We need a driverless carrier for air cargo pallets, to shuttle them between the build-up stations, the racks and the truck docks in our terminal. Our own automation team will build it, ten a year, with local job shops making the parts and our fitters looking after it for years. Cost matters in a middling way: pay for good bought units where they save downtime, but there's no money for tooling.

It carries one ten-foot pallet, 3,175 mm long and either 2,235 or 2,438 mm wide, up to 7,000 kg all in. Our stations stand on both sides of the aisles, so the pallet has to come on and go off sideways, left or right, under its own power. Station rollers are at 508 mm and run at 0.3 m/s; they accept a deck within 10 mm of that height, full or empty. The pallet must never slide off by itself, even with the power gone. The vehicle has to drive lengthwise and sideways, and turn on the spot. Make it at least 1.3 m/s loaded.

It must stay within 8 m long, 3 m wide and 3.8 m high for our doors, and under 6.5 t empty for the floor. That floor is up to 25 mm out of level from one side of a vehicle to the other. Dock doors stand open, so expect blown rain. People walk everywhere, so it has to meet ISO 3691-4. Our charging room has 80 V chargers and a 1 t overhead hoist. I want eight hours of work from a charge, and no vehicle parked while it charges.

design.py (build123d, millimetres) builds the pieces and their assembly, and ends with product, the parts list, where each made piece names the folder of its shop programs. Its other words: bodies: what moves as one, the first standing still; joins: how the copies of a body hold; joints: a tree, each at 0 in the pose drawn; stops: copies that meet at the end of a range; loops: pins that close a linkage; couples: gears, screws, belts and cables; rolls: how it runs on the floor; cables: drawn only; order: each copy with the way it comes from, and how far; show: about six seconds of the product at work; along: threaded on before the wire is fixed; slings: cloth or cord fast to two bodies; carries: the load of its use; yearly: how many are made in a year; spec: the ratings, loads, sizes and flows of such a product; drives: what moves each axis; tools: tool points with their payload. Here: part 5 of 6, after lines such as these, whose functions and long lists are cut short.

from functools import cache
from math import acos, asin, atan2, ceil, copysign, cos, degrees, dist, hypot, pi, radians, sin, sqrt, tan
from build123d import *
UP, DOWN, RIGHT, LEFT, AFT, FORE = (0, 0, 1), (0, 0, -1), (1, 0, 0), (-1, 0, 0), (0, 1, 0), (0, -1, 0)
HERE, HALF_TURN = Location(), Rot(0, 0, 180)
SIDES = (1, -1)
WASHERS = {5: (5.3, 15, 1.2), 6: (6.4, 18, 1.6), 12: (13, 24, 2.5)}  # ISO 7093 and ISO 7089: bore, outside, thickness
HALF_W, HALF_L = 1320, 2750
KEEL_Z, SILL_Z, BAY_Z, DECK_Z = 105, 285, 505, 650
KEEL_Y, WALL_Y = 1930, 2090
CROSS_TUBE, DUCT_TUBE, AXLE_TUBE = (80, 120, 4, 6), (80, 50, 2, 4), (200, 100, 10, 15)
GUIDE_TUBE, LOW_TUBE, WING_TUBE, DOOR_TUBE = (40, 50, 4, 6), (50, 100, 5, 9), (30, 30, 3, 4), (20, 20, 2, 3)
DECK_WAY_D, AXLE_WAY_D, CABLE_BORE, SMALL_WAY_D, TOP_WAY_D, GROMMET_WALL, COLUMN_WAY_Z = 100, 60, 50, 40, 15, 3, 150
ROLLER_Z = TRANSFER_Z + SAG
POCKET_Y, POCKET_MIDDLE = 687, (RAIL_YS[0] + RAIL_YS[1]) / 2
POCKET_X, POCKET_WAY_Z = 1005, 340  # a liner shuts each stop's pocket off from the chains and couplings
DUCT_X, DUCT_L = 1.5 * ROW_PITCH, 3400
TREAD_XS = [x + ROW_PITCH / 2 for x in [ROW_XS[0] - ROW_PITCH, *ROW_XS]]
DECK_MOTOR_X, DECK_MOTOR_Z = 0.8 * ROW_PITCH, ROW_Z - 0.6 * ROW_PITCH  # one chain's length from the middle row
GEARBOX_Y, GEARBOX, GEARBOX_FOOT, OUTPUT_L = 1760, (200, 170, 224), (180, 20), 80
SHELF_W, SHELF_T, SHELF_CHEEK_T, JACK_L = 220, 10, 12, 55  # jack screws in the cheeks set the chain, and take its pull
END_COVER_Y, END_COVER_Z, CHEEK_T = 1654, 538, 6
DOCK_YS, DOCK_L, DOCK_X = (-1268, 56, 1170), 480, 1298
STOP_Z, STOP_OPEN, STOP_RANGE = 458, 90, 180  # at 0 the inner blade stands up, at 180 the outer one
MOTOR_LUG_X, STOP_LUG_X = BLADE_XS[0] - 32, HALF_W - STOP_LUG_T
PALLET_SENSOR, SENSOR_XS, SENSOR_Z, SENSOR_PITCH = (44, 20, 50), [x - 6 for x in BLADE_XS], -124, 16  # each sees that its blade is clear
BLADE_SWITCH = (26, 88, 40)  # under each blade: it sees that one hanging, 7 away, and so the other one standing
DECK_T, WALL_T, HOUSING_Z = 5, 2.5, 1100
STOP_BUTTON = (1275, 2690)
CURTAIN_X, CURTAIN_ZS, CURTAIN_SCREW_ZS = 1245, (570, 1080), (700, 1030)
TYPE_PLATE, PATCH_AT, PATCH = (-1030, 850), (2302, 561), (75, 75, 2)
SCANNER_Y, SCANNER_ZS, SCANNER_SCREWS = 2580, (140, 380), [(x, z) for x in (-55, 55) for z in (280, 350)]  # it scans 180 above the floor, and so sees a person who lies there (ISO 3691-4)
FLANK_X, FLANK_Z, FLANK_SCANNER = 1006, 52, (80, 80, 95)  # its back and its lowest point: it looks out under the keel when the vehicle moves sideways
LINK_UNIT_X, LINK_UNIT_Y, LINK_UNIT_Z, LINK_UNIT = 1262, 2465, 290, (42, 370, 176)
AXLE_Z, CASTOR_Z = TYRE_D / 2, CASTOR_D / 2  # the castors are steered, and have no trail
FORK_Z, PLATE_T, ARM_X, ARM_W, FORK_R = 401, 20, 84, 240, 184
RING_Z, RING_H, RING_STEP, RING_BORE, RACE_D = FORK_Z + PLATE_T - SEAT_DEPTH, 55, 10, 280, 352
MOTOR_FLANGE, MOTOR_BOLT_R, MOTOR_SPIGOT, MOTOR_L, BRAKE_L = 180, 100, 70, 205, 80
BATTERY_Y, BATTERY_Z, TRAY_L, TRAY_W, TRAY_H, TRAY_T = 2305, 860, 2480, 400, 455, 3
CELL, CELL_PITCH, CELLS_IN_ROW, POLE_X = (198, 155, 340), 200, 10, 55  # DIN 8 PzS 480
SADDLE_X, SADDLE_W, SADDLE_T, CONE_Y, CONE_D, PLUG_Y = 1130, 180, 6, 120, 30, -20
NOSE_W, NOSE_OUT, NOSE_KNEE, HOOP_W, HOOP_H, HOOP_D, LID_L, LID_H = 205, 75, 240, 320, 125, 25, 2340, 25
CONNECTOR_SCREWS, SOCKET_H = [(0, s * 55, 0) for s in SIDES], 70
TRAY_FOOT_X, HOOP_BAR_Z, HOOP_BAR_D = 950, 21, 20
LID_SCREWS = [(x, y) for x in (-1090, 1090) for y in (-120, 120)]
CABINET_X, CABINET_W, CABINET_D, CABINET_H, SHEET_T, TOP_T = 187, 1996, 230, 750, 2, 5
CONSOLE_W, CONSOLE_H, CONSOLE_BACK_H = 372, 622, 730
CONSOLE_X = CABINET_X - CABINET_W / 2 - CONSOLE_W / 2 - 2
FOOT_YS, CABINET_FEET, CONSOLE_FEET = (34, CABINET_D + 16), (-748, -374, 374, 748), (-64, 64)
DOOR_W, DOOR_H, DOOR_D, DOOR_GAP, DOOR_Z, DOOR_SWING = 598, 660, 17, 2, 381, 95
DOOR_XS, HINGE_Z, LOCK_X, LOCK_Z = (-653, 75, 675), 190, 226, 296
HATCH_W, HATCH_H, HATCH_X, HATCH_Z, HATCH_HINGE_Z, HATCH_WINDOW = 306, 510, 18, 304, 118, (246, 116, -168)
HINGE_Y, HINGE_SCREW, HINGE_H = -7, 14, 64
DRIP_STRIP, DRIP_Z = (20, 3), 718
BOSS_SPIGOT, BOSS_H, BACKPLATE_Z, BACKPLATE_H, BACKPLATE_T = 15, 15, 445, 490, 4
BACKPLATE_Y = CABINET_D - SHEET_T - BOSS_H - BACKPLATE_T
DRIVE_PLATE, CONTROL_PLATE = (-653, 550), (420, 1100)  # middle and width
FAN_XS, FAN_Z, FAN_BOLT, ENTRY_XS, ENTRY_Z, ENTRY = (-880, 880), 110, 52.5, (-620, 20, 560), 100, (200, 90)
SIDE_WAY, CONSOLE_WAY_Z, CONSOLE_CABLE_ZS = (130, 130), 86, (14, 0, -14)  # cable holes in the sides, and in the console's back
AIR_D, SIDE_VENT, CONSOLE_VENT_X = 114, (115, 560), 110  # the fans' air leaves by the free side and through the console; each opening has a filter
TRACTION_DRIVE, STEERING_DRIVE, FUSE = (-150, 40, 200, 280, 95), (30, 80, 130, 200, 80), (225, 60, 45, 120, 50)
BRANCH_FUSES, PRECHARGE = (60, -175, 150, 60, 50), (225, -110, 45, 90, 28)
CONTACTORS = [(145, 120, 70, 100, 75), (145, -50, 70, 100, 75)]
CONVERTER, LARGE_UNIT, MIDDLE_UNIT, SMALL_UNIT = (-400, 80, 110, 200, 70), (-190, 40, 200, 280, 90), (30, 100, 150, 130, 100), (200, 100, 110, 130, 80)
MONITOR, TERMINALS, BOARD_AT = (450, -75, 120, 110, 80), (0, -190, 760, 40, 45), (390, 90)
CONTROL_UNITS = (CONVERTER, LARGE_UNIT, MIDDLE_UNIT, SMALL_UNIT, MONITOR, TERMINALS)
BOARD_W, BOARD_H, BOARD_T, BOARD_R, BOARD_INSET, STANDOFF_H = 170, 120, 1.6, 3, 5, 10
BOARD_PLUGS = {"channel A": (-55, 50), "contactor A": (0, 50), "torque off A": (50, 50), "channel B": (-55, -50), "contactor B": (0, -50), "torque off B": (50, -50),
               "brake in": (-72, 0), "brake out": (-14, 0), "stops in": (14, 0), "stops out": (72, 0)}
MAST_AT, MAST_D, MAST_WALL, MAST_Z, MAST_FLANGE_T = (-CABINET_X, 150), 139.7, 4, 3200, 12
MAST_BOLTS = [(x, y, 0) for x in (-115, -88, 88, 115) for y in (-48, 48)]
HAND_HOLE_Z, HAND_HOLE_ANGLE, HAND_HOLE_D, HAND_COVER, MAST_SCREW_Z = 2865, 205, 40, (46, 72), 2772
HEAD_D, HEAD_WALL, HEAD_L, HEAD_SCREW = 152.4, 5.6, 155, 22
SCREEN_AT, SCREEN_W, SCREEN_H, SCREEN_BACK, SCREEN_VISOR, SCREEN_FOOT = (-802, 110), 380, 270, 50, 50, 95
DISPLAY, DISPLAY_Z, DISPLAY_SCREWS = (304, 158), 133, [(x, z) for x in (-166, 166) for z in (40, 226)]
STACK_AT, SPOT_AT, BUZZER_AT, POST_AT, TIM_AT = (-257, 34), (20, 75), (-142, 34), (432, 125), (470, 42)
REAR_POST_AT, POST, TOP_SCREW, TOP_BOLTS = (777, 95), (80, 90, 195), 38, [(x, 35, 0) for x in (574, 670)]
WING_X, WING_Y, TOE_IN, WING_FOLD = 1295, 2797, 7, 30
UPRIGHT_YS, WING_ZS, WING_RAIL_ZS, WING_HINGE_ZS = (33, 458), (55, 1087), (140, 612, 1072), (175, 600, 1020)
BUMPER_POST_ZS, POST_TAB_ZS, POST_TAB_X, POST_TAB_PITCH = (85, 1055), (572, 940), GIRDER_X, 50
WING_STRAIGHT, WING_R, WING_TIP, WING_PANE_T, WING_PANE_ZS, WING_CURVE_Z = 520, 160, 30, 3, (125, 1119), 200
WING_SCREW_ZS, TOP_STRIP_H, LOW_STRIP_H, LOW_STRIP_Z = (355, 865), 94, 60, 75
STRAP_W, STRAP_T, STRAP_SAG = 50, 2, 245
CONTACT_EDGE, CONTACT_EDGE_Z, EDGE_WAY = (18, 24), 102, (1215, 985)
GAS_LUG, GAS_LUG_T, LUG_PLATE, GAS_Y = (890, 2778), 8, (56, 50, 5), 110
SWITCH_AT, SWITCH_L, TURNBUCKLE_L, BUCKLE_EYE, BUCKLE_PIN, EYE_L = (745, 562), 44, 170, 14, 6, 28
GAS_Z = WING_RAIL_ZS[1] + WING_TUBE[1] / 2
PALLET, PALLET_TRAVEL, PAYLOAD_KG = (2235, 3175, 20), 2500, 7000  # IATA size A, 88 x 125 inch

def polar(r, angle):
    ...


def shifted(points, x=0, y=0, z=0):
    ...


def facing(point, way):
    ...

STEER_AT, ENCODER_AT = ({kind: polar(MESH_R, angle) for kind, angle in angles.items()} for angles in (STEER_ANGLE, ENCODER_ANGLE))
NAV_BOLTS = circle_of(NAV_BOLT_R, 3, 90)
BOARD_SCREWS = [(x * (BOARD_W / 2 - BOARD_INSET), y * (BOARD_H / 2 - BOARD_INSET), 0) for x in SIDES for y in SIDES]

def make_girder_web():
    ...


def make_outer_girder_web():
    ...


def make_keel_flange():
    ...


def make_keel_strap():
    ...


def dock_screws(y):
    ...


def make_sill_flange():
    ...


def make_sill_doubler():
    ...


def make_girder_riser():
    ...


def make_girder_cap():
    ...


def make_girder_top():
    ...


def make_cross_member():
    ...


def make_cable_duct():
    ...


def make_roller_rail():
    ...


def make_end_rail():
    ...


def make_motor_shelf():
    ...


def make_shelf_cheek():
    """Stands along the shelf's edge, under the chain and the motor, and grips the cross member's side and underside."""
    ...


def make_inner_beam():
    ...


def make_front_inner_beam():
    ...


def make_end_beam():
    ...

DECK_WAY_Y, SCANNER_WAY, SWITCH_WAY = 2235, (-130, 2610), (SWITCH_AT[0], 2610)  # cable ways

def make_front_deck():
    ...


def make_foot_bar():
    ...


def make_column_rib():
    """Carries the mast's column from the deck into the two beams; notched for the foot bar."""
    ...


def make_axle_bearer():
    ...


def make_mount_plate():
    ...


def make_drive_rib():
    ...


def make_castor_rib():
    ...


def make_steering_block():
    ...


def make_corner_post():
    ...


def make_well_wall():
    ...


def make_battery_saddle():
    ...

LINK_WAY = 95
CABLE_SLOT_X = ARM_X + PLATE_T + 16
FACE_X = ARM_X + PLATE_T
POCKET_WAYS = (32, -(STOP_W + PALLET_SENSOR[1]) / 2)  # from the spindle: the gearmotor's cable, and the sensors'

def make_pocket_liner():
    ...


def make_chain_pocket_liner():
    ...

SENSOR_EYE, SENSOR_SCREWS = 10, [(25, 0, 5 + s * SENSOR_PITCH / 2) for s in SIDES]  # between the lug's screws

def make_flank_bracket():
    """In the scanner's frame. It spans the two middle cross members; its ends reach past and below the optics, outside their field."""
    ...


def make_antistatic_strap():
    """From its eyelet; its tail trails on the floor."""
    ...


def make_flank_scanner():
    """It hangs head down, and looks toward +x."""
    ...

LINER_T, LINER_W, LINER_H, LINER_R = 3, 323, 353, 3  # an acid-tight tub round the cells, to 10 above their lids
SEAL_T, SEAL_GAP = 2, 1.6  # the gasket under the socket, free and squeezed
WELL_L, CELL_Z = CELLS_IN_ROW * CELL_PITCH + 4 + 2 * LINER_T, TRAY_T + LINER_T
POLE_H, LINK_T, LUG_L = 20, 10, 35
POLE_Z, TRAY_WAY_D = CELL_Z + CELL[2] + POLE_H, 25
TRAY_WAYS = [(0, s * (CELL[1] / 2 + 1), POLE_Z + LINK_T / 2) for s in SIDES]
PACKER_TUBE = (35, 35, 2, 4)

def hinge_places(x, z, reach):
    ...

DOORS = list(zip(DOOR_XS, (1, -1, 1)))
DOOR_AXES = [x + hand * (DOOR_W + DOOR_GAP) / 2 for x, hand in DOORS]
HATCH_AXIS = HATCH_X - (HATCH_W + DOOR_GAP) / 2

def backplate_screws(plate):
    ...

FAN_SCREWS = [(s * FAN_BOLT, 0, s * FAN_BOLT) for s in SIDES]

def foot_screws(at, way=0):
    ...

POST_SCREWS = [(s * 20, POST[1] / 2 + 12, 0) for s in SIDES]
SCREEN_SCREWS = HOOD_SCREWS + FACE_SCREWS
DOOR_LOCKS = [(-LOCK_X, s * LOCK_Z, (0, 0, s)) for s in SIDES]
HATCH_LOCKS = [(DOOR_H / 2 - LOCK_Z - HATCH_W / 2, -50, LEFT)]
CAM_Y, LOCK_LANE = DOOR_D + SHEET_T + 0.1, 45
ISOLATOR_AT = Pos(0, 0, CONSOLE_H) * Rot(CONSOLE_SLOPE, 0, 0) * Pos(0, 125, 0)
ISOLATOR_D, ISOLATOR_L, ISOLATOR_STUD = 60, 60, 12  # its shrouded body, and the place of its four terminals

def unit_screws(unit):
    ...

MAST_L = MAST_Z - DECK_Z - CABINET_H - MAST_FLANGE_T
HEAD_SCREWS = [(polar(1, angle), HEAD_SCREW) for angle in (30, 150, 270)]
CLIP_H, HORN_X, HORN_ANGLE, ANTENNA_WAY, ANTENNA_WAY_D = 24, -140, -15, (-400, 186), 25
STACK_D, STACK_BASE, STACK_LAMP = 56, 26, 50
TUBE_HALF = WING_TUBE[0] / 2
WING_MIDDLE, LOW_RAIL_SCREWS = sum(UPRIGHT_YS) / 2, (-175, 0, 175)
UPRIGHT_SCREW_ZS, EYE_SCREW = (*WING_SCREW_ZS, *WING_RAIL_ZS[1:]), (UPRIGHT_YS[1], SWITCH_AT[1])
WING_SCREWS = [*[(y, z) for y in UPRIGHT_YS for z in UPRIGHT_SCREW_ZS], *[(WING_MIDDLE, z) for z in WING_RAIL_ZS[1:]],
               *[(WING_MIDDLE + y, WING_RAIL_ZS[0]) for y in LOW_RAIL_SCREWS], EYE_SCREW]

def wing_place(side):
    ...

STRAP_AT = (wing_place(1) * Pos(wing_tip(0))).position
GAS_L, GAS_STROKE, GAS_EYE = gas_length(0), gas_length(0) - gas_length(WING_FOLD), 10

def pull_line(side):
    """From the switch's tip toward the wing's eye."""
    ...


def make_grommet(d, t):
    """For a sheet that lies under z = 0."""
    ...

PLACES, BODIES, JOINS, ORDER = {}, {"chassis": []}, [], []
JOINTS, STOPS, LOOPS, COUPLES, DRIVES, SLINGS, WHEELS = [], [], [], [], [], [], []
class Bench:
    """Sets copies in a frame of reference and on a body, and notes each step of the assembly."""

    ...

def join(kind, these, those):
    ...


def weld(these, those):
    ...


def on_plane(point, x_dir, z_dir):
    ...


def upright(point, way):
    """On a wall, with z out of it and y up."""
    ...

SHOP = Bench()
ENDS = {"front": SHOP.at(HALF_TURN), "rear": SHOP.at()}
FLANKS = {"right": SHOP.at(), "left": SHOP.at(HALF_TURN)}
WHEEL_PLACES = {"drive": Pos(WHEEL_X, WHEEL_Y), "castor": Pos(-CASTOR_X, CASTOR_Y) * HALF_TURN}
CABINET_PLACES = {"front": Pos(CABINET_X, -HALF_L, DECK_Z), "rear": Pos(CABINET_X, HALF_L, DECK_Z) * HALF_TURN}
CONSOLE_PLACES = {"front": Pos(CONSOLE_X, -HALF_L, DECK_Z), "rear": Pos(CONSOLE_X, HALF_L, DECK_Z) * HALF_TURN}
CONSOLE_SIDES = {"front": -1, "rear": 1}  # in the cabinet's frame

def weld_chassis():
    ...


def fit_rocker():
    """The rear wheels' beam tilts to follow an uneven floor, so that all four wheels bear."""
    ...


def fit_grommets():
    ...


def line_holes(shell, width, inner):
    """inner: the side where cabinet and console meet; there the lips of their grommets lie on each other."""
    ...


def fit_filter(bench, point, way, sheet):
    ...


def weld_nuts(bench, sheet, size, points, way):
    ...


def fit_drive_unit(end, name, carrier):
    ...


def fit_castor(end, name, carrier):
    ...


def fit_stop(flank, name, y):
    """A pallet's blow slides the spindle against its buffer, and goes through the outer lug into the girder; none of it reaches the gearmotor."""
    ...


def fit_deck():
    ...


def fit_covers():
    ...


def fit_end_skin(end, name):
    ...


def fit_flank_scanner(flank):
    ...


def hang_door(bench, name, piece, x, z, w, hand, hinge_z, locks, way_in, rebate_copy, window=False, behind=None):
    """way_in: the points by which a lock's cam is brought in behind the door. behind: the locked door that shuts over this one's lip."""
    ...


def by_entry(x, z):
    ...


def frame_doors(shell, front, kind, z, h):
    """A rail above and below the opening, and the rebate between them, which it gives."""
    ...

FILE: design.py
def fit_cabinet(name):
    site, inner, out_of_door = SHOP.at(CABINET_PLACES[name]), CONSOLE_SIDES[name], [(0, 0, 80), (0, -300, 0)]
    shell = site.aside(f"{name} cabinet")
    front = shell.put("Cabinet front")
    weld(front, shell.put("Drip strip", Pos(0, 0, DRIP_Z), FORE))
    weld(front, shell.put("Hinge bar", [Pos(axis + hand * HINGE_SCREW, SHEET_T, DOOR_Z) for axis, (_, hand) in zip(DOOR_AXES, DOORS)], AFT))
    strip = frame_doors(shell, front, "Door", DOOR_Z, DOOR_H)
    back = shell.put("Cabinet back", Pos(0, CABINET_D, 0))
    bosses = backplate_screws(DRIVE_PLATE) + backplate_screws(CONTROL_PLATE)
    weld(back, shell.put("Backplate boss", [facing(p, FORE) for p in shifted(bosses, y=BACKPLATE_T + BOSS_H)], FORE, 40))
    sides = shell.put("Cabinet side", [Pos(s * (CABINET_W - SHEET_T) / 2) for s in SIDES], travel=800)
    weld([front, back], [*sides, shell.put(f"{name.title()} cabinet top", Pos(0, 0, CABINET_H))])
    weld(strip, sides)
    line_holes(shell, CABINET_W, inner)
    fit_filter(shell, (-inner * CABINET_W / 2, *SIDE_VENT), (-inner, 0, 0), sides[inner > 0])
    for x in FAN_XS:
        fit_filter(shell, (x, CABINET_D, FAN_Z), AFT, back)
    if name == "front":
        shell.put("Top seal", Pos(*ANTENNA_WAY, CABINET_H))
    site.fit(shell, travel=800)
    site.screws("ISO4017", 8, 16, [(x, FOOT_YS[0], SHEET_T) for x in CABINET_FEET], UP, [(-20, 0, 0), *out_of_door])
    site.screws("ISO4017", 8, 16, [(x, FOOT_YS[1], SHEET_T) for x in CABINET_FEET], UP)
    for x in FAN_XS:
        inward = [(-copysign(30, x), 0, 0), *out_of_door]
        site.put("Filter fan", Pos(x, CABINET_D - SHEET_T, FAN_Z), FORE, 100, then=inward)
        site.screws("ISO4762", 4, 35, shifted(FAN_SCREWS, x, CABINET_D - SHEET_T - 25, FAN_Z), FORE, inward)
        site.put("Lock nut M4", [facing(p, AFT) for p in shifted(FAN_SCREWS, x, CABINET_D, FAN_Z)], AFT, 16, then=[(0, 0, 800)])
    own = ("Vehicle computer", "Safety controller", "Radio client") if name == "front" else ("Deck drive", "Remote IO", "Buffer battery")
    for piece, plate, units in (
            ("Drive plate", DRIVE_PLATE, zip(("Traction drive", "Steering drive", "Main fuse", "Branch fuses", "Precharge resistor", "Contactor", "Contactor"),
                                             (TRACTION_DRIVE, STEERING_DRIVE, FUSE, BRANCH_FUSES, PRECHARGE, *CONTACTORS))),
            ("Control plate", CONTROL_PLATE, zip(("Converter", *own, "Motion monitor", "Terminal rail"), CONTROL_UNITS))):
        panel = site.aside(f"{name} {piece.lower()}", Pos(plate[0], BACKPLATE_Y, BACKPLATE_Z))
        panel.put(piece)
        for unit_name, unit in units:
            panel.put(unit_name, Pos(unit[0], 0, unit[1]), FORE, 50)
            panel.screws("ISO4762", 5, 8, shifted(unit_screws(unit), y=-3), FORE)
        if plate is CONTROL_PLATE:
            board = panel.at(on_plane((BOARD_AT[0], 0, BOARD_AT[1]), RIGHT, FORE))
            board.put("Standoff", [Pos(p) for p in BOARD_SCREWS], travel=20)
            board.put("Relay board", Pos(0, 0, STANDOFF_H), travel=30)
            board.screws("ISO4762", 3, 6, shifted(BOARD_SCREWS, z=STANDOFF_H + BOARD_T), UP)
        past_rebate = [(-25, 0, 0)] * (plate is CONTROL_PLATE) + [(0, -300, 0)]
        site.fit(panel, FORE, 120, past_rebate)
        site.screws("ISO4762", 6, 16, backplate_screws(plate)[:2], FORE, past_rebate)
        site.screws("ISO4762", 6, 16, backplate_screws(plate)[2:], FORE)
    hang_door(site, f"{name} door 2", "Plain door", DOOR_XS[1], DOOR_Z, DOOR_W, -1, HINGE_Z, [], [], strip, behind=f"{name} door 3")
    for k, way_in in ((2, [(DOOR_XS[0], y, DOOR_Z) for y in (LOCK_LANE, -200)]), (0, by_entry(ENTRY_XS[0], ENTRY_Z))):
        hang_door(site, f"{name} door {k + 1}", "Locked door", DOOR_XS[k], DOOR_Z, DOOR_W, 1, HINGE_Z, DOOR_LOCKS, way_in, strip)
    for letter, x in zip("ABC", ENTRY_XS):
        site.put(f"{name.title()} entry seal {letter}", on_plane((x, CABINET_D, ENTRY_Z), RIGHT, AFT), AFT, 20, then=[(0, 0, 800)])
    post = site.at(Pos(*(POST_AT if name == "front" else REAR_POST_AT), CABINET_H))
    post.unit([("Sensor post",), ("Sensor lens",)])
    post.screws("ISO4762", 5, 10, shifted(POST_SCREWS, z=4), UP)

    site = SHOP.at(CONSOLE_PLACES[name])
    shell = site.aside(f"{name} console")
    front = shell.put("Console front")
    weld_nuts(shell, front, 5, shifted(hinge_places(HATCH_AXIS - HINGE_SCREW, HATCH_Z, HATCH_HINGE_Z), y=SHEET_T), AFT)
    strip = frame_doors(shell, front, "Hatch", HATCH_Z, HATCH_H)
    weld_nuts(shell.at(ISOLATOR_AT), front, 5, shifted(foot_screws((0, 0)), z=-SHEET_T), DOWN)
    back = shell.put("Console back", Pos(0, CABINET_D, 0), AFT)
    for piece, s in (("Console side", inner), ("Inner console side", -inner)):
        weld([front, back, strip], shell.put(piece, Pos(s * (CONSOLE_W - SHEET_T) / 2), travel=800))
    line_holes(shell, CONSOLE_W, -inner)
    shell.put("Console seal", upright((0, CABINET_D, CONSOLE_WAY_Z), AFT), AFT)
    site.fit(shell, travel=800)
    site.screws("ISO4017", 8, 16, [(x, FOOT_YS[0], SHEET_T) for x in CONSOLE_FEET], UP, out_of_door)
    site.screws("ISO4017", 8, 16, [(x, FOOT_YS[1], SHEET_T) for x in CONSOLE_FEET], UP)
    desk = site.at(ISOLATOR_AT)
    desk.unit([("Isolator base",), ("Isolator knob", Rot(0, 0, -50))], UP, 100)
    desk.screws("ISO4762", 5, 20, shifted(foot_screws((0, 0)), z=12), UP)
    hang_door(site, f"{name} console door", "Console door", HATCH_X, HATCH_Z, HATCH_W, -1, HATCH_HINGE_Z, HATCH_LOCKS, by_entry(CONSOLE_VENT_X, FAN_Z), strip, window=True)
    fit_filter(site, (CONSOLE_VENT_X, CABINET_D, FAN_Z), AFT, back)


def fit_mast_and_lamps():
    top = SHOP.at(CABINET_PLACES["front"] * Pos(0, 0, CABINET_H))
    foot = top.at(Pos(*MAST_AT))
    mast = foot.aside("mast")
    flange = mast.put("Mast flange")
    tube = mast.put("Mast", Pos(0, 0, MAST_FLANGE_T))
    weld(flange, tube)
    foot.fit(mast)
    foot.screws("ISO4762", 12, 35, shifted(MAST_BOLTS, z=MAST_FLANGE_T), UP)
    clip = foot.at(Pos(0, 0, 58) * Rot(0, 0, HORN_ANGLE))
    join("clamp", tube, clip.put("Mast clip", travel=MAST_L))
    clip.put("Radio antenna", Pos(HORN_X, 0, CLIP_H))
    clip.screws("ISO4762", 5, 10, shifted(foot_screws((HORN_X, 0)), z=CLIP_H + 4), UP)
    cover = foot.at(Pos(0, 0, HAND_HOLE_Z - DECK_Z - CABINET_H) * Rot(0, 0, HAND_HOLE_ANGLE))
    join("press", tube, cover.put("Hand hole cover", way=RIGHT, travel=30))
    cover.screws("ISO4762", 5, 10, [(MAST_D / 2, 0, MAST_SCREW_Z - HAND_HOLE_Z)], RIGHT)
    head = foot.aside("mast head", Pos(0, 0, MAST_FLANGE_T + MAST_L - HEAD_L))
    weld(head.put("Head sleeve"), head.put("Head plate", Pos(0, 0, HEAD_L)))
    head.put("Cable gland", facing((0, 0, HEAD_L), DOWN), DOWN, HEAD_L + 20)
    head.put("Navigation scanner", Pos(0, 0, HEAD_L + SHELF_T))
    head.screws("ISO4762", 6, 16, shifted(NAV_BOLTS, z=HEAD_L + SHELF_T + 6), UP)
    foot.fit(head)
    for (x, y), z in HEAD_SCREWS:
        Bench(head.frame).screws("ISO4026", 5, 8, [(x * (MAST_D / 2 + 8), y * (MAST_D / 2 + 8), z)], (x, y, 0))
    modules = [(piece, Pos(0, 0, STACK_BASE + k * STACK_LAMP)) for k, piece in enumerate(("Red lamp", "Blue lamp", "Red lamp", "Stack sounder"))]
    for at, parts in ((STACK_AT, [("Stack base",), *modules]), (SPOT_AT, [("Spot lamp",)]), (BUZZER_AT, [("Buzzer",)]), (TIM_AT, [("Contour scanner",)])):
        top.at(Pos(*at)).unit(parts)
        top.screws("ISO4762", 5, 10, shifted(foot_screws(at), z=4), UP)
    top.screws("ISO4017", 10, 20, TOP_BOLTS, UP)
    screen = top.aside("screen", Pos(*SCREEN_AT))
    hood = screen.put("Screen hood")
    face = screen.put("Screen face", way=FORE)
    for x, z in DISPLAY_SCREWS:
        weld(face, screen.put("Weld nut M4", facing((x, SHEET_T, z), AFT), AFT, 10, then=[(copysign(100, x), 0, 0)]))
    weld([hood, face], screen.put("Screen wing", [Pos(s * (SCREEN_W - SHEET_T) / 2) for s in SIDES]))
    join("glue", *screen.unit([("Touch panel",), ("Touch glass",)], FORE, 150))
    screen.screws("ISO7380", 4, 12, [(x, -6, z) for x, z in DISPLAY_SCREWS], FORE)
    top.fit(screen)
    top.screws("ISO4762", 5, 8, shifted(SCREEN_SCREWS, *SCREEN_AT, SHEET_T), UP)


def fit_wing(end, name, s):
    tube_body, rod_body = name + " spring", name + " spring rod"
    bench = end.aside(name)
    post = bench.put("Bumper post", Pos(s * WING_X, HALF_L + TUBE_HALF, BUMPER_POST_ZS[0]))
    weld(post, bench.put("Post tab", [Pos(s * POST_TAB_X, HALF_L + CHEEK_T / 2, z) * Rot(0, 0, 90 - 90 * s) for z in POST_TAB_ZS], (-s, 0, 0), 50))
    wing = bench.at(wing_place(s), name)
    eyes = []
    for z in WING_HINGE_ZS:
        pin, eye = wing.unit([("Wing hinge pin", Pos(0, 0, z) * Rot(0, 0, -s * TOE_IN), "chassis"), ("Wing hinge eye", Pos(0, 0, z))], AFT, 50)
        weld(post, pin)
        eyes.append(eye)
    flip, turn = Rot(0, 90 - 90 * s, 0), Rot(0, 0, 90 - 90 * s)
    inner = wing.put("Wing upright", Pos(0, UPRIGHT_YS[0], WING_ZS[0]) * turn, AFT, 50)
    rails = [wing.put(piece, Pos(0, WING_MIDDLE, z) * flip, AFT, 50) for piece, z in zip(("Low wing rail", "Stay rail", "Wing rail"), WING_RAIL_ZS)]
    outer = wing.put("Outer wing upright", Pos(0, UPRIGHT_YS[1], WING_ZS[0]) * turn, AFT, 50)
    weld([inner, outer], rails)
    weld(inner, eyes)
    out = (s, 0, 0)
    wing.put("Right wing pane" if s > 0 else "Left wing pane", way=out)
    wing.put("Top strip", Pos(0, 0, WING_RAIL_ZS[2]) * flip, (s * 0.7, 0.7, 0), 50)
    low = wing.put("Low strip", Pos(0, 0, LOW_STRIP_Z) * flip, out)
    join("glue", low, wing.put("Contact edge", Pos(0, 0, CONTACT_EDGE_Z) * flip, (s * 0.7, 0.7, 0), 50))
    face = TUBE_HALF + WING_PANE_T
    bolts = WING_SCREWS + [(y, LOW_STRIP_Z) for y in UPRIGHT_YS]
    wing.screws("ISO7380", 5, 40, [(s * face, y, z) for y, z in bolts if z != WING_RAIL_ZS[2]], out)
    wing.screws("ISO7380", 5, 45, [(s * (face + SHEET_T), y, z) for y, z in bolts if z == WING_RAIL_ZS[2]], out)
    wing.put("Lock nut M5", [facing((-s * TUBE_HALF, y, z), (-s, 0, 0)) for y, z in bolts if (y, z) != EYE_SCREW], (-s, 0, 0), 20)
    wing.put("Wire eye", upright((-s * TUBE_HALF, *EYE_SCREW), (-s, 0, 0)), (-s, 0, 0), 20)
    end.fit(bench, AFT)
    end.screws("ISO4762", 6, 16, [(s * POST_TAB_X, HALF_L + CHEEK_T, z + t * POST_TAB_PITCH / 2) for z in POST_TAB_ZS for t in SIDES], AFT)
    eye, lug = (wing_place(s) * Pos(0, GAS_Y, GAS_Z)).position, Vector(s * GAS_LUG[0], GAS_LUG[1], GAS_Z)
    line = on_plane(lug, eye - lug, UP)
    tube, rod = end.unit([("Gas spring tube", line, tube_body), ("Gas spring rod", line, rod_body)], UP, 50)
    for on, p, under, length in ((end, lug, GAS_LUG_T, 30), (end.at(body=name), eye, WING_TUBE[1], 50)):
        on.screws("ISO4762", 6, length, [p + Vector(0, 0, GAS_EYE + 0.2)], UP)
        on.put("Lock nut M6", facing(p - Vector(0, 0, under), DOWN), DOWN, 15)
    wing.joint(name, "hinge", "chassis", (0, 0, WING_HINGE_ZS[1]), (0, 0, s), range=[0, WING_FOLD], holds_by=[tube, rod])
    end.joint(tube_body, "hinge", "chassis", tuple(lug), UP)
    end.joint(rod_body, "slide", tube_body, tuple(lug), tuple((lug - eye).normalized()), range=[0, round(GAS_STROKE, 1)])
    LOOPS.append({"between": [rod_body, name], "at": end.point(*eye), "axis": list(UP)})
    STOPS.extend({"joint": name, "at": at, "between": [rod, tube]} for at in (0, WING_FOLD))

def fit_bumper(end, name):
    wings = {s: f"{name} wing {k + 1}" for k, s in enumerate(SIDES)}
    for s, wing in wings.items():
        fit_wing(end, wing, s)
    for piece, z, outside in (("Top strap", WING_RAIL_ZS[2], WING_PANE_T + SHEET_T), ("Low band", LOW_STRIP_Z, WING_PANE_T)):
        SLINGS.append([end.at(body=wings[1]).put(piece, Pos(0, STRAP_AT.Y, z), in_place="tied"), *wings.values()])  # laid on by hand and bolted
        for s, wing in wings.items():
            tip = end.at(Pos(s * STRAP_AT.X, STRAP_AT.Y, z), wing)
            tip.screws("ISO7380", 5, 16, [(0, outside, 0)], AFT)
            for part, behind in (("Washer M5", STRAP_T), ("Lock nut M5", STRAP_T + WASHERS[5][2])):
                tip.put(part, facing((0, -behind, 0), FORE), FORE, 15)


def fit_battery(end, name):
    bench = end.aside(f"{name} battery", Pos(0, BATTERY_Y, BATTERY_Z))
    tray = bench.put("Battery tray")
    side = bench.put("Tray side", Pos(0, TRAY_W / 2), AFT)
    weld(tray, side)
    for s, sheet in zip(SIDES, (side, tray)):
        weld(sheet, bench.put("Cell packer", Pos(0, s * (TRAY_W / 2 - TRAY_T - PACKER_TUBE[0] / 2), CELL[2] / 2), travel=500))
    for turn in (HERE, HALF_TURN):
        half = bench.at(turn)
        wall = half.put("Tray end", Pos(TRAY_L / 2), RIGHT)
        partition = half.put("Tray partition", Pos(WELL_L / 2), travel=500)
        weld([tray, side], [wall, partition])
        nuts = half.put("Weld nut M6", [facing((x, y, TRAY_H + LID_H - TRAY_T), DOWN) for x, y in LID_SCREWS if x > 0], DOWN, 20, then=[(60, 0, 0), (0, 0, 100)])
        weld(partition, nuts)
        nose = half.put("Battery nose", Pos(TRAY_L / 2), RIGHT)
        weld([wall, nose], half.put("Nose cheek", [Pos(TRAY_L / 2, s * (NOSE_W + TRAY_T) / 2) for s in SIDES], RIGHT))
        handle = half.at(Pos(TRAY_L / 2 - TRAY_T - HOOP_D / 2, 0, TRAY_H))
        weld(handle.put("Lifting hoop"), [wall, handle.put("Hoop bar", facing((0, 0, HOOP_BAR_Z), AFT), RIGHT)])
        weld(tray, half.put("Tray foot", Pos(TRAY_FOOT_X, 0, -PACKER_TUBE[1] / 2), DOWN))
    tub = bench.aside(f"{name} battery liner", Pos(0, 0, TRAY_T))
    liner = tub.put("Tray liner")
    for s in SIDES:
        weld(liner, tub.put("Liner end", Pos(s * (WELL_L - LINER_T - 1) / 2), (s, 0, 0)))  # with hot gas and rod
    bench.fit(tub, travel=600)
    join("rests", liner, tray)
    bench.put("Tray grommet", [facing(p, RIGHT) for p in shifted(TRAY_WAYS, -WELL_L / 2)], RIGHT, 100)
    xs = [(k - (CELLS_IN_ROW - 1) / 2) * CELL_PITCH for k in range(CELLS_IN_ROW)]
    ys = [y for _, y, _ in TRAY_WAYS]
    for y, lead in zip(ys, ("Pole fuse", "Pole lug")):
        join("rests", bench.put("Battery cell", [Pos(x, y, CELL_Z) for x in xs], travel=500), liner)
        bench.put("Cell link", [Pos(x + CELL_PITCH / 2, y, POLE_Z) for x in xs[:-1]], travel=120)
        bench.put(lead, Pos(xs[0] - POLE_X, y, POLE_Z), travel=120)
    bench.put("Cross link", Pos(xs[-1] + POLE_X, 0, POLE_Z) * Rot(0, 0, 90), travel=120)
    bench.screws("ISO4017", 10, 25, [(x + s * POLE_X, y, POLE_Z + LINK_T) for y in ys for x in xs for s in SIDES], UP)
    for piece, z in (("Socket gasket", TRAY_T), ("Battery socket", TRAY_T + SEAL_GAP)):
        bench.put(piece, Pos(-SADDLE_X, PLUG_Y, z), UP, 20, then=[(-34, 0, 0), (0, 0, 600)])
    bench.screws("ISO7380", 6, 12, shifted(CONNECTOR_SCREWS, -SADDLE_X, PLUG_Y), DOWN)
    bench.put("Battery lid", Pos(0, 0, TRAY_H + LID_H))
    bench.screws("ISO7380", 6, 12, [(x, y, TRAY_H + LID_H + SHEET_T) for x, y in LID_SCREWS], UP)
    end.fit(bench, travel=700)
    first = 1 if name == "front" else 3
    join("rests", tray, [f"Battery saddle-{first}", f"Battery saddle-{first + 1}"])


rear_wall = weld_chassis()
fit_rocker()
fit_grommets()
for end_name, carrier_body in (("front", "chassis"), ("rear", "rocker")):
    fit_drive_unit(ENDS[end_name], end_name, carrier_body)
    fit_castor(ENDS[end_name], end_name, carrier_body)
for flank_name, flank_bench in FLANKS.items():
    for number, stop_y in enumerate((POCKET_Y, -POCKET_Y), 1):
        fit_stop(flank_bench, f"{flank_name} stop {number}", stop_y)
    for dock_y in DOCK_YS:
        flank_bench.put("Docking sensor", Pos(DOCK_X, dock_y, SILL_Z), RIGHT)
        flank_bench.screws("ISO4762", 6, 12, shifted(dock_screws(dock_y), z=4), UP)
    fit_flank_scanner(flank_bench)
fit_deck()
fit_covers()
join("glue", rear_wall, SHOP.put("Type plate", Pos(TYPE_PLATE[0], WALL_Y - WALL_T, TYPE_PLATE[1]), FORE))
for end_name, end_bench in ENDS.items():
    fit_end_skin(end_bench, end_name)
    fit_cabinet(end_name)
fit_mast_and_lamps()
for end_name, end_bench in ENDS.items():
    fit_bumper(end_bench, end_name)
    fit_battery(end_bench, end_name)
LOAD = SHOP.at(Pos(0, 0, ROLLER_Z), "pallet")
pallet_copy, cargo_copy = LOAD.put("Pallet"), LOAD.put("Cargo", Pos(0, 0, 4))
join("rests", cargo_copy, pallet_copy)
join("rests", LOAD.put("Cargo net", Pos(0, 0, 4), in_place="tied"), cargo_copy)  # it is hooked into the pallet's edge rail
SHOP.joint("pallet", "slide", "chassis", (0, 0, ROLLER_Z), LEFT, range=[0, PALLET_TRAVEL], comes_out=True, lifts_off=True, after={"left stop 1": STOP_OPEN, "left stop 2": STOP_OPEN})


# ---- Cables ----
# 80 V rail, 160 A fuses, 200 A peak, insulated from the frame: the two trays of twenty cells, 40 V and 480 Ah each, are in series; 35 mm2.
#   Each has a 200 A fuse on its plus pole. The middle link runs from the front plug's minus to the rear plug's plus, and enters no cabinet.
#   Plus: front plug > front isolator > rear isolator > rear main fuse > plus rail. Minus: rear plug > rear isolator > front isolator > front main fuse > minus rail.
#   So either isolator alone cuts both poles of both cabinets; only the isolators' own shrouded terminals, in the consoles, stay live.
#   The two rails, the two cables between the isolators and the middle link cross in the right duct; CAN and the stop circuits in the left one.
#   At each end: plus > contactor A > contactor B > traction drive, 150 A peak at the motor. The precharge resistor, 22 ohm, bridges contactor B:
#   A closes first, the drives' 15 mF charge at 3.6 A at most, and B closes 1.5 s later.
#   From the traction drive's terminals, over the branch fuses: steering drive (two axes of 40 A, 16 mm2) and, at the rear, deck drive (80 A, 16 mm2).
#   The converter's feed (16 A fuse, 2.5 mm2) is taken ahead of the contactors, so that the controls stay alive after a stop.
# 24 V rail, 25 A from the converter to the fused terminal rail, about 15 A in use: computer, safety controller, motion monitors, radio, remote IO, buffer battery,
#   scanners, light curtains, docking and pallet sensors, screen, lamps and fans; brakes and load stops only through the relay board.
# Traction motor: traction drive, three cores of 25 mm2. Its brake (24 V 1.7 A): the drive's brake output, over the relay board, which clamps the coil at 33 V.
# Steering motors of the drive wheel and the castor, with brake and encoder: steering drive, a hybrid cable each.
# Safety encoders of the drive wheel and of both steering axes: that end's motion monitor, a cable each; it passes their signals on to the traction and steering drives.
#   The monitors send safe speed, direction and steering angles to the safety controller by CANopen Safety. It compares the two ends, picks the four scanners'
#   fields for travel, crabbing and docking (ISO 3691-4), and stops the vehicle if the speed is too high for the field.
# Blade switches, two on each load stop, two channels each: the rear monitor's safe inputs, over the terminal rail, in one cable with that stop's pallet sensors.
#   The safety controller allows no travel until each of the four stops shows a blade standing.
# Deck motor with brake and encoder: deck drive, one hybrid cable.
# Load stops (2.5 A each, one side at a time) with their encoders: the four reversing outputs of the remote IO, whose supply passes the rear relay board.
# Stop buttons, contact edges, pull-wire switches, the four safety scanners and light curtains: two channels each, over the terminal rail to the safety controller.
#   It has an output A and an output B (24 V 2 A, pulse-tested) for each end, each in a cable of its own to its own half of that end's relay board.
#   Each channel alone opens its contactor, drops its torque-off input of every drive (which also sets the steering and deck brakes),
#   and opens one lead of the wheel brake and one of the load stops' supply, by force-guided relays.
#   The relays' break contacts and the contactor's mirror contact report back, channel by channel: one that has welded bars the next start.
# Docking sensors and pallet sensors: remote IO, over the terminal rail. Station transceiver: computer. Fans, lamps and buzzer: fused terminals.
# Navigation scanner and screen: Ethernet and 24 V from the computer.

CABLES = []
POWER, CORE, HYBRID, SIGNAL, BEND = 11, 9, 10, 6, 3.2  # diameters; bend radius in diameters
PLUG_FACE, PLUG_POLE, SIDE_CABLE, LINK_CABLE = 40 - SADDLE_X, 14, 12, -10  # where cables leave the battery plug; how far off centre they pass the sides and the floor
LOOP_Y = 2140  # the wheels' cables lie in a loop that reaches so far
RED, BLACK, SERVO, CONTROL = "red rubber", "black rubber", "orange rubber", "dark grey rubber"


def cable(d, finish, *stops):
    """Runs straight from stop to stop, with round corners. A stop is a body and a point."""
    through = []
    for before, (body, here), after in zip([None, *stops], stops, [*stops[1:], None]):
        legs = [b - a for a, b in ((before and before[1], here), (here, after and after[1])) if a is not None and b is not None]
        ways = [leg.normalized() for leg in legs]
        back = BEND * d * tan(radians(ways[0].get_angle(ways[-1])) / 2)
        ends = [(here - ways[0] * back, ways[0]), (here + ways[1] * back, ways[1])] if back > 0.1 else [(here, ways[0])]
        through += [[body, [round(v, 1) for v in point], [round(v, 4) for v in way]] for point, way in ends]
    CABLES.append({"d": d, "finish": finish, "through": through})


def run(bench, *points):
    return [(bench.body, Vector(bench.point(*p))) for p in points]


def plug(plate, unit, k=0, count=0, x=0, z=0):
    """A unit's k-th plug of count, or a point on its face, in the cabinet's frame."""
    u, w, width, height, depth = unit
    if count:
        x, z, depth = x + width * ((k + 0.5) / count - 0.5), 18 - height / 2, depth + 10
    return plate[0] + u + x, BACKPLATE_Y - depth, BACKPLATE_Z + w + z


def board_plug(name):
    x, z = BOARD_PLUGS[name]
    return CONTROL_PLATE[0] + BOARD_AT[0] + x, BACKPLATE_Y - STANDOFF_H - BOARD_T - 10, BACKPLATE_Z + BOARD_AT[1] + z


def monitor_plug(k):
    return plug(CONTROL_PLATE, MONITOR, k, 6)


def across(a, b, lane, d):
    """From a to b through the room behind the doors: upright first, then level."""
    corner = [(a[0], lane, b[2])] if min(abs(a[0] - b[0]), abs(a[2] - b[2])) > 2 * BEND * d else []
    return [a, (a[0], lane, a[2]), *corner, (b[0], lane, b[2]), *[b] * (b[1] != lane)]


class Wiring:
    """One end's cabinet, and the ways out of it."""

    def __init__(self, name):
        self.name, self.end, self.site = name, ENDS[name], SHOP.at(CABINET_PLACES[name])
        self.middle = CABINET_X * (1 if name == "rear" else -1)
        self.lanes, self.entering = iter(range(100)), []

    def terminal(self, slot):
        return plug(CONTROL_PLATE, TERMINALS, x=16 * slot - 376, z=-12)

    def lane(self):
        return 40 + 7 * (next(self.lanes) % 6)

    def patch(self, d, finish, a, b, lane=None):
        cable(d, finish, *run(self.site, *across(a, b, lane or self.lane(), d)))

    def out(self, a, u, z, d, lane=None):
        """Leaves by an entry in the back. Gives the stops so far, and x and z behind the cabinet in the end's frame."""
        self.entering.append((u, z, d))
        return run(self.site, *across(a, (u, CABINET_D, z), lane or self.lane(), d)), self.middle - u, DECK_Z + z

    def field(self, slot, z=ENTRY_Z):
        a = self.terminal(slot)
        return self.out(a, a[0], z, SIGNAL)

    def through_side(self, side, a, d, lane, z=SIDE_WAY[1]):
        """Leaves by the hole in the side at that end of the cabinet."""
        u = side * (CABINET_W / 2 - 2 * BEND * d - 130)
        return run(self.site, *across(a, (u, lane, z), lane, d), (u + side * 90, SIDE_WAY[0], z))


def wire_power(w):
    end, far = w.end, CONSOLE_SIDES[w.name]
    battery = end.at(Pos(0, BATTERY_Y, BATTERY_Z))
    for s, finish in zip(SIDES, (RED, BLACK)):
        (_, y, z), x = TRAY_WAYS[s < 0], -SADDLE_X + s * 14
        cable(POWER, finish, *run(battery, (CELL_PITCH * (1 - CELLS_IN_ROW) / 2 - POLE_X - LUG_L, y, z), (x, y, z), (x, y, 240), (x, PLUG_Y, 140), (x, PLUG_Y, TRAY_T + SEAL_GAP + SOCKET_H)))
    traction = [plug(DRIVE_PLATE, TRACTION_DRIVE, k, 5) for k in range(5)]
    fuse = [plug(DRIVE_PLATE, FUSE, z=s * 45) for s in SIDES]
    first, second = ([plug(DRIVE_PLATE, unit, k, 2) for k in range(2)] for unit in CONTACTORS)
    console, behind = SHOP.at(CONSOLE_PLACES[w.name]), far * CONSOLE_X
    isolator = lambda s, t: run(console.at(ISOLATOR_AT), *[(s * ISOLATOR_STUD, t * ISOLATOR_STUD, -ISOLATOR_L - out) for out in (0, 50)])
    own, w.onward, w.back = ([*isolator(*at), *run(console, (0, 172 + z, 400), (0, 172 + z, CONSOLE_WAY_Z + z))]
                             for at, z in zip(((-1, 1), (1, 1), (1, -1)), CONSOLE_CABLE_ZS))
    y, z = BATTERY_Y + PLUG_Y - far * PLUG_POLE, DECK_Z + CONSOLE_WAY_Z + CONSOLE_CABLE_ZS[0]
    near, other = (RED, BLACK)[::-far]
    cable(POWER, near, *own, *run(end, (behind, y, z), (PLUG_FACE, y, z)))
    cable(POWER, other, *isolator(-1, -1), *run(console, (-ISOLATOR_STUD, SIDE_WAY[0], 400), (-ISOLATOR_STUD, SIDE_WAY[0], SIDE_WAY[1] + SIDE_CABLE)),
          *w.through_side(far, fuse[0], POWER, 35, SIDE_WAY[1] + SIDE_CABLE)[::-1])
    w.plus, w.minus, w.behind = first[0], traction[0], behind
    w.patch(POWER, other, fuse[1], w.minus if w.name == "front" else w.plus, 68 if w.name == "front" else 80)
    w.patch(POWER, RED, first[1], second[1], 65)
    w.patch(POWER, RED, second[0], plug(DRIVE_PLATE, TRACTION_DRIVE, x=80, z=-70), 50)
    for s in SIDES:
        w.patch(SIGNAL, RED, plug(DRIVE_PLATE, CONTACTORS[1], x=s * 18, z=-14), plug(DRIVE_PLATE, PRECHARGE, z=s * 30), 96 + 5 * s)
    branch = lambda x, z: plug(DRIVE_PLATE, BRANCH_FUSES, x=x, z=z)
    w.patch(POWER, RED, plug(DRIVE_PLATE, TRACTION_DRIVE, x=80, z=-30), branch(-55, 15), 62)
    w.patch(CORE, RED, branch(-30, 15), plug(DRIVE_PLATE, STEERING_DRIVE, x=-12, z=-56), 78)
    w.patch(CORE, BLACK, plug(DRIVE_PLATE, TRACTION_DRIVE, x=-20, z=-70), plug(DRIVE_PLATE, STEERING_DRIVE, x=-28, z=-56), 36)
    w.patch(SIGNAL, RED, plug(DRIVE_PLATE, CONTACTORS[0], x=-20, z=-10), branch(-5, 15), 90)
    w.patch(SIGNAL, RED, branch(-5, -15), plug(CONTROL_PLATE, CONVERTER, 0, 2, -8), 60)
    w.patch(SIGNAL, BLACK, plug(DRIVE_PLATE, TRACTION_DRIVE, x=-80, z=-90), plug(CONTROL_PLATE, CONVERTER, 0, 2, 8), 72)
    w.patch(HYBRID, BLACK, plug(CONTROL_PLATE, CONVERTER, 1, 2), w.terminal(0), 75)
    if w.name == "rear":
        w.patch(POWER, RED, branch(55, 15), plug(CONTROL_PLATE, LARGE_UNIT, 0, 5, -6), 36)
        w.patch(POWER, BLACK, plug(DRIVE_PLATE, TRACTION_DRIVE, x=40, z=-70), plug(CONTROL_PLATE, LARGE_UNIT, 0, 5, 6), 48)


def wire_controls(w):
    count = {"front": (6, 6, 2), "rear": (5, 8, 1)}[w.name]
    for unit, plugs, k, slot in zip((LARGE_UNIT, MIDDLE_UNIT, SMALL_UNIT), count, (2, 2, 0), (11, 24, 39)):
        w.patch(HYBRID, CONTROL, plug(CONTROL_PLATE, unit, k, plugs), w.terminal(slot), 65)
    for unit, slot in ((TRACTION_DRIVE, 5), (STEERING_DRIVE, 6)):
        w.patch(SIGNAL, CONTROL, w.terminal(slot), plug(DRIVE_PLATE, unit, x=10, z=-50))
    drives = [(DRIVE_PLATE, STEERING_DRIVE), (DRIVE_PLATE, TRACTION_DRIVE)]
    if w.name == "rear":
        drives.insert(0, (CONTROL_PLATE, LARGE_UNIT))
        w.patch(SIGNAL, CONTROL, w.terminal(46), board_plug("stops in"))
        w.patch(SIGNAL, CONTROL, board_plug("stops out"), plug(CONTROL_PLATE, MIDDLE_UNIT, 7, 8))
    for channel, unit, x in zip("AB", CONTACTORS, (-52, 40)):
        w.patch(SIGNAL, CONTROL, board_plug(f"contactor {channel}"), plug(DRIVE_PLATE, unit, x=-20, z=35))
        source = board_plug(f"torque off {channel}")
        for drive in drives:
            w.patch(4, CONTROL, source, plug(*drive, x=x, z=45 - drive[1][3] / 2))
            source = plug(*drive, x=x + 8, z=45 - drive[1][3] / 2)
    w.patch(SIGNAL, CONTROL, plug(DRIVE_PLATE, TRACTION_DRIVE, 4, 5, -7), board_plug("brake in"))
    for k, to in enumerate((plug(DRIVE_PLATE, TRACTION_DRIVE, 4, 5, 7), plug(DRIVE_PLATE, STEERING_DRIVE, 1, 4), w.terminal(42)), 3):
        w.patch(SIGNAL, CONTROL, monitor_plug(k), to, 106 - 7 * k)
    if w.name == "front":
        w.patch(SIGNAL, CONTROL, plug(CONTROL_PLATE, MONITOR, x=-40, z=30), plug(CONTROL_PLATE, MIDDLE_UNIT, 3, 6), 79)
    for x, slot in zip(FAN_XS, (7, 47)):
        w.patch(4, CONTROL, w.terminal(slot), (x - 50, CABINET_D - SHEET_T - 25, FAN_Z + 50))


def wire_wheels(w):
    """Torsion cables, tied only at the cabinet's entry and on the fork: a loose loop under the battery and the drop on the steering axis,
    a metre or more in all, share the turn."""
    slot_x, level = CABLE_SLOT_X + 2, RING_Z + 28
    traction, steering = (lambda k: plug(DRIVE_PLATE, TRACTION_DRIVE, k, 5)), (lambda k: plug(DRIVE_PLATE, STEERING_DRIVE, k, 4))
    lanes = {monitor_plug(k): y for k, y in enumerate((26, 26, 33))}
    motor_x, motor_z, brake_x = -FACE_X - 55, AXLE_Z + 100, FACE_X + 50

    def steering_leads(kind, output, pickup, motor_at, encoder_at):
        (mx, my), (ex, ey) = STEER_AT[kind], ENCODER_AT[kind]
        return [(HYBRID, SERVO, steering(output), motor_at, [(-slot_x, 24, 360), (mx, my - 63, 310), (mx, my - 63, FORK_Z - 150)]),
                (SIGNAL, CONTROL, monitor_plug(pickup), encoder_at, [(-slot_x, -24, 350), (ex + 13, ey + 26, 350)])]

    drive_leads = [*[(CORE, SERVO, traction(k + 1), (-12, y), [(-slot_x, y, motor_z), (motor_x, y, motor_z)]) for k, y in enumerate((-10, 0, 10))],
                   *steering_leads("drive", 0, 1, (2, 18), (0, -19)),
                   (SIGNAL, CONTROL, board_plug("brake out"), (14, 4), [(slot_x, 4, 375), (brake_x, 4, 340), (brake_x, 4, AXLE_Z + 98)]),
                   (SIGNAL, CONTROL, monitor_plug(2), (14, -6), [(slot_x, -6, 365), (FACE_X + BRAKE_L + 17, -6, 365), (FACE_X + BRAKE_L + 17, -6, AXLE_Z + 28)])]
    for kind, body, leads, entry, height in (("drive", "steering", drive_leads, ENTRY_XS[0] - 20, 20),
                                             ("castor", "castor", steering_leads("castor", 2, 0, (4, 4), (-6, -6)), ENTRY_XS[1] + 40, 32)):
        fork, axis = w.end.at(WHEEL_PLACES[kind], f"{w.name} {body}"), WHEEL_PLACES[kind].position
        for k, (d, finish, source, (x, y), rest) in enumerate(leads):
            stops, back_x, z = w.out(source, entry + 13 * k, ENTRY_Z + height, d, lanes.get(source, 65))
            lane, drop = LOOP_Y + 11 * (len(leads) - k), fork.point(x, y, z)
            cable(d, finish, *stops, *run(w.end, (back_x, lane, z), (axis.X + 11 * (k - len(leads) // 2), lane, z)), *run(SHOP, drop),
                  *run(fork, (x, y, level), (*rest[0][:2], level), *rest))


def wire_sensors(w):
    end = w.end
    down = lambda slot, x, y: run(w.site, *across(w.terminal(slot), (w.middle - x, HALF_L - y, 45), w.lane(), SIGNAL))
    x, y, z = *SCANNER_WAY, SCANNER_ZS[1] - 40
    cable(SIGNAL, CONTROL, *down(8, x, y), *run(end, (x, y, z), (-77.5, y, z)))
    for s, slots in zip(SIDES, ((9, 10, 27), (44, 45, 38))):
        x, y, z = s * SWITCH_AT[0], SWITCH_WAY[1], SWITCH_AT[1]
        cable(SIGNAL, CONTROL, *down(slots[0], x, y), *run(end, (x, y, z), (x, HALF_L, z)))
        x, y, z = s * STOP_BUTTON[0], HALF_L - SIDE_WAY[0], DECK_Z + SIDE_WAY[1] - SIDE_CABLE
        cable(SIGNAL, CONTROL, *w.through_side(-s, w.terminal(slots[1]), SIGNAL, 50, SIDE_WAY[1] - SIDE_CABLE),
              *run(end, (x, y, z), (x, y, z + 100), (x, STOP_BUTTON[1], z + 180), (x, STOP_BUTTON[1], HOUSING_Z - 55)))
        stops, x, z = w.field(slots[2], 110)
        cable(SIGNAL, CONTROL, *stops, *run(end, (x, 2200, z), (s * (CURTAIN_X - 5), 2200, z), (s * (CURTAIN_X - 5), WALL_Y - WALL_T, z)))
        wing = end.at(wing_place(s), f"{w.name} wing {1 + (s < 0)}")
        cable(2, "stainless steel", *run(end.at(pull_line(s)), (TURNBUCKLE_L, 0, 0)), *run(wing, (-s * (TUBE_HALF + EYE_L), *EYE_SCREW)))  # pull wire
        outer, inner, y, (x, z) = s * (TUBE_HALF + 12), -s * (TUBE_HALF + 5), UPRIGHT_YS[1] + 25, EDGE_WAY
        cable(4, CONTROL, *run(wing, (outer, y, CONTACT_EDGE_Z + CONTACT_EDGE[1] / 2), (outer, y, 150), (inner, y, 150), (inner, y, z), (inner, 90, z)),
              *run(end, (s * x, HALF_L + 40, z), (s * x, STOP_BUTTON[1], z), (s * x, STOP_BUTTON[1], HOUSING_Z - 40),
                   (s * (STOP_BUTTON[0] - 10), STOP_BUTTON[1], HOUSING_Z - 40)))  # the contact edge joins the stop button's cable


def wire_top(w):
    def up(a, at, lane):
        points = across(a, (at[0], lane, CABINET_H - 85), lane, SIGNAL)
        return run(w.site, *points, *[(*at, CABINET_H - 85)] * (at[1] != lane))

    top = w.site.at(Pos(0, 0, CABINET_H))
    post = POST_AT if w.name == "front" else REAR_POST_AT
    cable(SIGNAL, CONTROL, *up(w.terminal(20), post, 45), *run(top, (*post, 0)))
    if w.name == "rear":
        return
    for at, slot in ((STACK_AT, 12), (BUZZER_AT, 13), (SPOT_AT, 14), (TIM_AT, 18)):
        cable(SIGNAL, CONTROL, *up(w.terminal(slot), at, at[1]), *run(top, (*at, 0)))
    computer = lambda k: plug(CONTROL_PLATE, LARGE_UNIT, k, 6)
    at = (SCREEN_AT[0], SCREEN_AT[1] + 22)
    cable(SIGNAL, CONTROL, *up(computer(0), at, 60), *run(top, (*at, DISPLAY_Z - DISPLAY[1] / 2)))
    horn = Vector(MAST_AT) + Vector(polar(HORN_X - 28, HORN_ANGLE))
    cable(SIGNAL, BLACK, *up(plug(CONTROL_PLATE, SMALL_UNIT, 1, 2), ANTENNA_WAY, 90), *run(top, (*ANTENNA_WAY, 105), (horn.X, horn.Y, 105)))
    cable(HYBRID, CONTROL, *run(w.site, *across(computer(1), (MAST_AT[0] + 150, MAST_AT[1], COLUMN_WAY_Z), 70, HYBRID), (*MAST_AT, COLUMN_WAY_Z), (*MAST_AT, MAST_Z - DECK_Z + SHELF_T)))
    x, y, z = SWITCH_WAY[0], SWITCH_WAY[1] + LINK_CABLE, BAY_Z + 30
    cable(SIGNAL, CONTROL, *run(w.site, *across(computer(4), (w.middle - x, HALF_L - y, 45), 85, SIGNAL)),
          *run(w.end, (x, y, z), (1150, 2645, z), (1150, 2645, z - 50), (1230, 2645, z - 50), (1230, 2645, LINK_UNIT_Z),
               (1230, LINK_UNIT_Y + LINK_WAY, LINK_UNIT_Z), (LINK_UNIT_X, LINK_UNIT_Y + LINK_WAY, LINK_UNIT_Z)))


def wire_deck(front, rear):
    def under(w, start, x, dy, level):
        stops, back_x, z = start
        return [*stops, *run(w.end, (back_x, DECK_WAY_Y + dy, z), (x, DECK_WAY_Y + dy, z), (x, DECK_WAY_Y + dy, level))]

    floor, ends = SILL_Z + DUCT_TUBE[1] / 2, ((rear, 1), (front, -1))
    for slot, x in ((2, -DUCT_X - 10), (3, 10 - DUCT_X)):
        halves = [under(w, w.out(w.terminal(slot), w.terminal(slot)[0], ENTRY_Z - 20, HYBRID, 80), s * x, 30, floor) for w, s in ends]
        cable(HYBRID, CONTROL, *halves[0], *halves[1][::-1])
    for k, channel in enumerate("AB"):
        board = board_plug(f"channel {channel}")
        front.patch(SIGNAL, CONTROL, plug(CONTROL_PLATE, MIDDLE_UNIT, 4 + k, 6), board)
        halves = [under(w, w.out(at, ENTRY_XS[1] - 10 + 20 * k, ENTRY_Z - 30, SIGNAL), s * (48 * k - 24 - DUCT_X), 14 + 7 * k, floor)
                  for (w, s), at in zip(ends, (board, plug(CONTROL_PLATE, MIDDLE_UNIT, k, 6)))]
        cable(SIGNAL, CONTROL, *halves[0], *halves[1][::-1])
    for k, (finish, terminals) in enumerate(((RED, (rear.plus, front.plus)), (BLACK, (rear.minus, front.minus)))):
        halves = [under(w, w.out(at, ENTRY_XS[0] - 70 + 15 * k, ENTRY_Z - 18 + 12 * k, POWER, 38), s * (DUCT_X + 28 - 14 * k), 22, floor) for (w, s), at in zip(ends, terminals)]
        cable(POWER, finish, *halves[0], *halves[1][::-1])

    def from_console(w, stops, x, dy):
        z, y = stops[-1][1].Z, DECK_WAY_Y + dy
        low = z - 32
        return [*stops, *run(w.end, (w.behind, 2480, z), (w.behind, 2400, low), (w.behind, 2325, low), (x, y, low), (x, y, floor))]

    cable(POWER, RED, *from_console(front, front.onward, 28 - DUCT_X, -20), *from_console(rear, rear.back, DUCT_X - 28, 22)[::-1])
    cable(POWER, BLACK, *from_console(rear, rear.onward, DUCT_X, 22), *from_console(front, front.back, -DUCT_X, -4)[::-1])
    y, z = BATTERY_Y + PLUG_Y, DECK_Z + 26
    halves = [run(w.end, (PLUG_FACE, y + s * PLUG_POLE, z), (s * (DUCT_X - 14), y - PLUG_POLE, z), (s * (DUCT_X - 14), y - PLUG_POLE, floor)) for w, s in ends]
    cable(POWER, BLACK, *halves[0], *halves[1][::-1])
    x, z = DECK_MOTOR_X - 245, DECK_MOTOR_Z + 122
    cable(14, SERVO, *under(rear, rear.out(plug(CONTROL_PLATE, LARGE_UNIT, 1, 5), ENTRY_XS[1] - 40, ENTRY_Z + 20, 14, 50), DUCT_X - 25, 5, z),
          *run(SHOP, (DUCT_X - 25, 2050, z), (x, 2050, z), (x, GEARBOX_Y + GEARBOX[1] / 2 + 50, z)))
    slots, level = (37 - 0.6 * k for k in range(16)), POCKET_WAY_Z
    for s, flank in zip(SIDES, FLANKS.values()):
        targets = [run(flank, (TREAD_XS[-2] + 150, y, SILL_Z + 22), (DOCK_X - 13, y, SILL_Z + 22)) for y in DOCK_YS]
        x = FLANK_X + FLANK_SCANNER[0] / 2
        targets.append(run(flank, (x, 0, level), (x, 0, FLANK_Z + FLANK_SCANNER[2])))
        for y in (POCKET_Y, -POCKET_Y):
            (first, second), (motor_y, eye_y) = (x - SENSOR_EYE for x in SENSOR_XS), (y + way for way in POCKET_WAYS)
            targets += [run(flank, (MOTOR_LUG_X - 73, motor_y, level)), run(flank, (first, eye_y, level))]
            cable(4, CONTROL, *run(flank, (first + PALLET_SENSOR[0], eye_y, level), (second, eye_y, level)))
            (first, second), (w, _, h), z = (x + SENSOR_SCREWS[0][0] for x in SENSOR_XS), BLADE_SWITCH, STOP_Z + SENSOR_Z
            cable(4, CONTROL, *run(flank, (first, eye_y, z - PALLET_SENSOR[2] / 2), (first, eye_y, SILL_Z + 8), (first, y - 40, SILL_Z + 8), (first, y - 40, z - h / 2)))
            cable(4, CONTROL, *run(flank, (first + w / 2, y - 30, z), (second - w / 2, y - 30, z)))
        for k, target in enumerate(sorted(targets, key=lambda t: t[0][1].Y)):
            x, way_x, y = s * (TREAD_XS[-2] - 80 + 10 * k), s * (DUCT_X - 14 + 7 * k), target[0][1].Y
            cable(SIGNAL, CONTROL, *under(rear, rear.field(next(slots), ENTRY_Z - 8 - 12 * (s < 0)), way_x, 6 * k - 34, level),
                  *run(SHOP, (way_x, 1900 + 10 * k, level), (x, 1900 + 10 * k, level), (x, y, level)), *target)


WIRING = {name: Wiring(name) for name in ENDS}
for wiring in WIRING.values():
    for part in (wire_power, wire_controls, wire_wheels, wire_sensors, wire_top):
        part(wiring)
wire_deck(*WIRING.values())


def copies(piece, shape):
    return [place * shape for place in PLACES[piece]]


if __name__ == "__main__":
    assembly = Compound(children=[
        *copies("Girder web", make_girder_web()),  # Girder web
        *copies("Outer girder web", make_outer_girder_web()),  # Outer girder web
        *copies("Keel flange", make_keel_flange()),  # Keel flange
        *copies("Sill flange", make_sill_flange()),  # Sill flange
        *copies("Sill doubler", make_sill_doubler()),  # Sill doubler
        *copies("Girder riser", make_girder_riser()),  # Girder riser
        *copies("Girder cap", make_girder_cap()),  # Girder cap
        *copies("Girder top", make_girder_top()),  # Girder top
        *copies("Keel strap", make_keel_strap()),  # Keel strap
        *copies("Cross member", make_cross_member()),  # Cross member
        *copies("Cable duct", make_cable_duct()),  # Cable duct
        *copies("Roller rail", make_roller_rail()),  # Roller rail
        *copies("End rail", make_end_rail()),  # End rail
        *copies("Pocket liner", make_pocket_liner()),  # Pocket liner
        *copies("Chain pocket liner", make_chain_pocket_liner()),  # Chain pocket liner
        *copies("Pocket grommet", make_grommet(TOP_WAY_D, SHEET_T)),  # Pocket grommet
        *copies("Flank bracket", make_flank_bracket()),  # Flank bracket
        *copies("Flank scanner", make_flank_scanner()),  # Flank scanner
        *copies("Antistatic strap", make_antistatic_strap()),  # Antistatic strap
        *copies("Motor shelf", make_motor_shelf()),  # Motor shelf
        *copies("Shelf cheek", make_shelf_cheek()),  # Shelf cheek
        *copies("Inner beam", make_inner_beam()),  # Inner beam
        *copies("Front inner beam", make_front_inner_beam()),  # Front inner beam
        *copies("End beam", make_end_beam()),  # End beam
        *copies("Axle bearer", make_axle_bearer()),  # Axle bearer
        *copies("Mount plate", make_mount_plate()),  # Mount plate
        *copies("Steering block", make_steering_block()),  # Steering block
        *copies("Drive rib", make_drive_rib()),  # Drive rib
        *copies("Castor rib", make_castor_rib()),  # Castor rib

        *copies("Column rib", make_column_rib()),  # Column rib
        *copies("Front deck", make_front_deck()),  # Front deck
        *copies("Foot bar", make_foot_bar()),  # Foot bar
        *copies("Battery saddle", make_battery_saddle()),  # Battery saddle
        *copies("Corner post", make_corner_post()),  # Corner post
        *copies("Well wall", make_well_wall()),  # Well wall
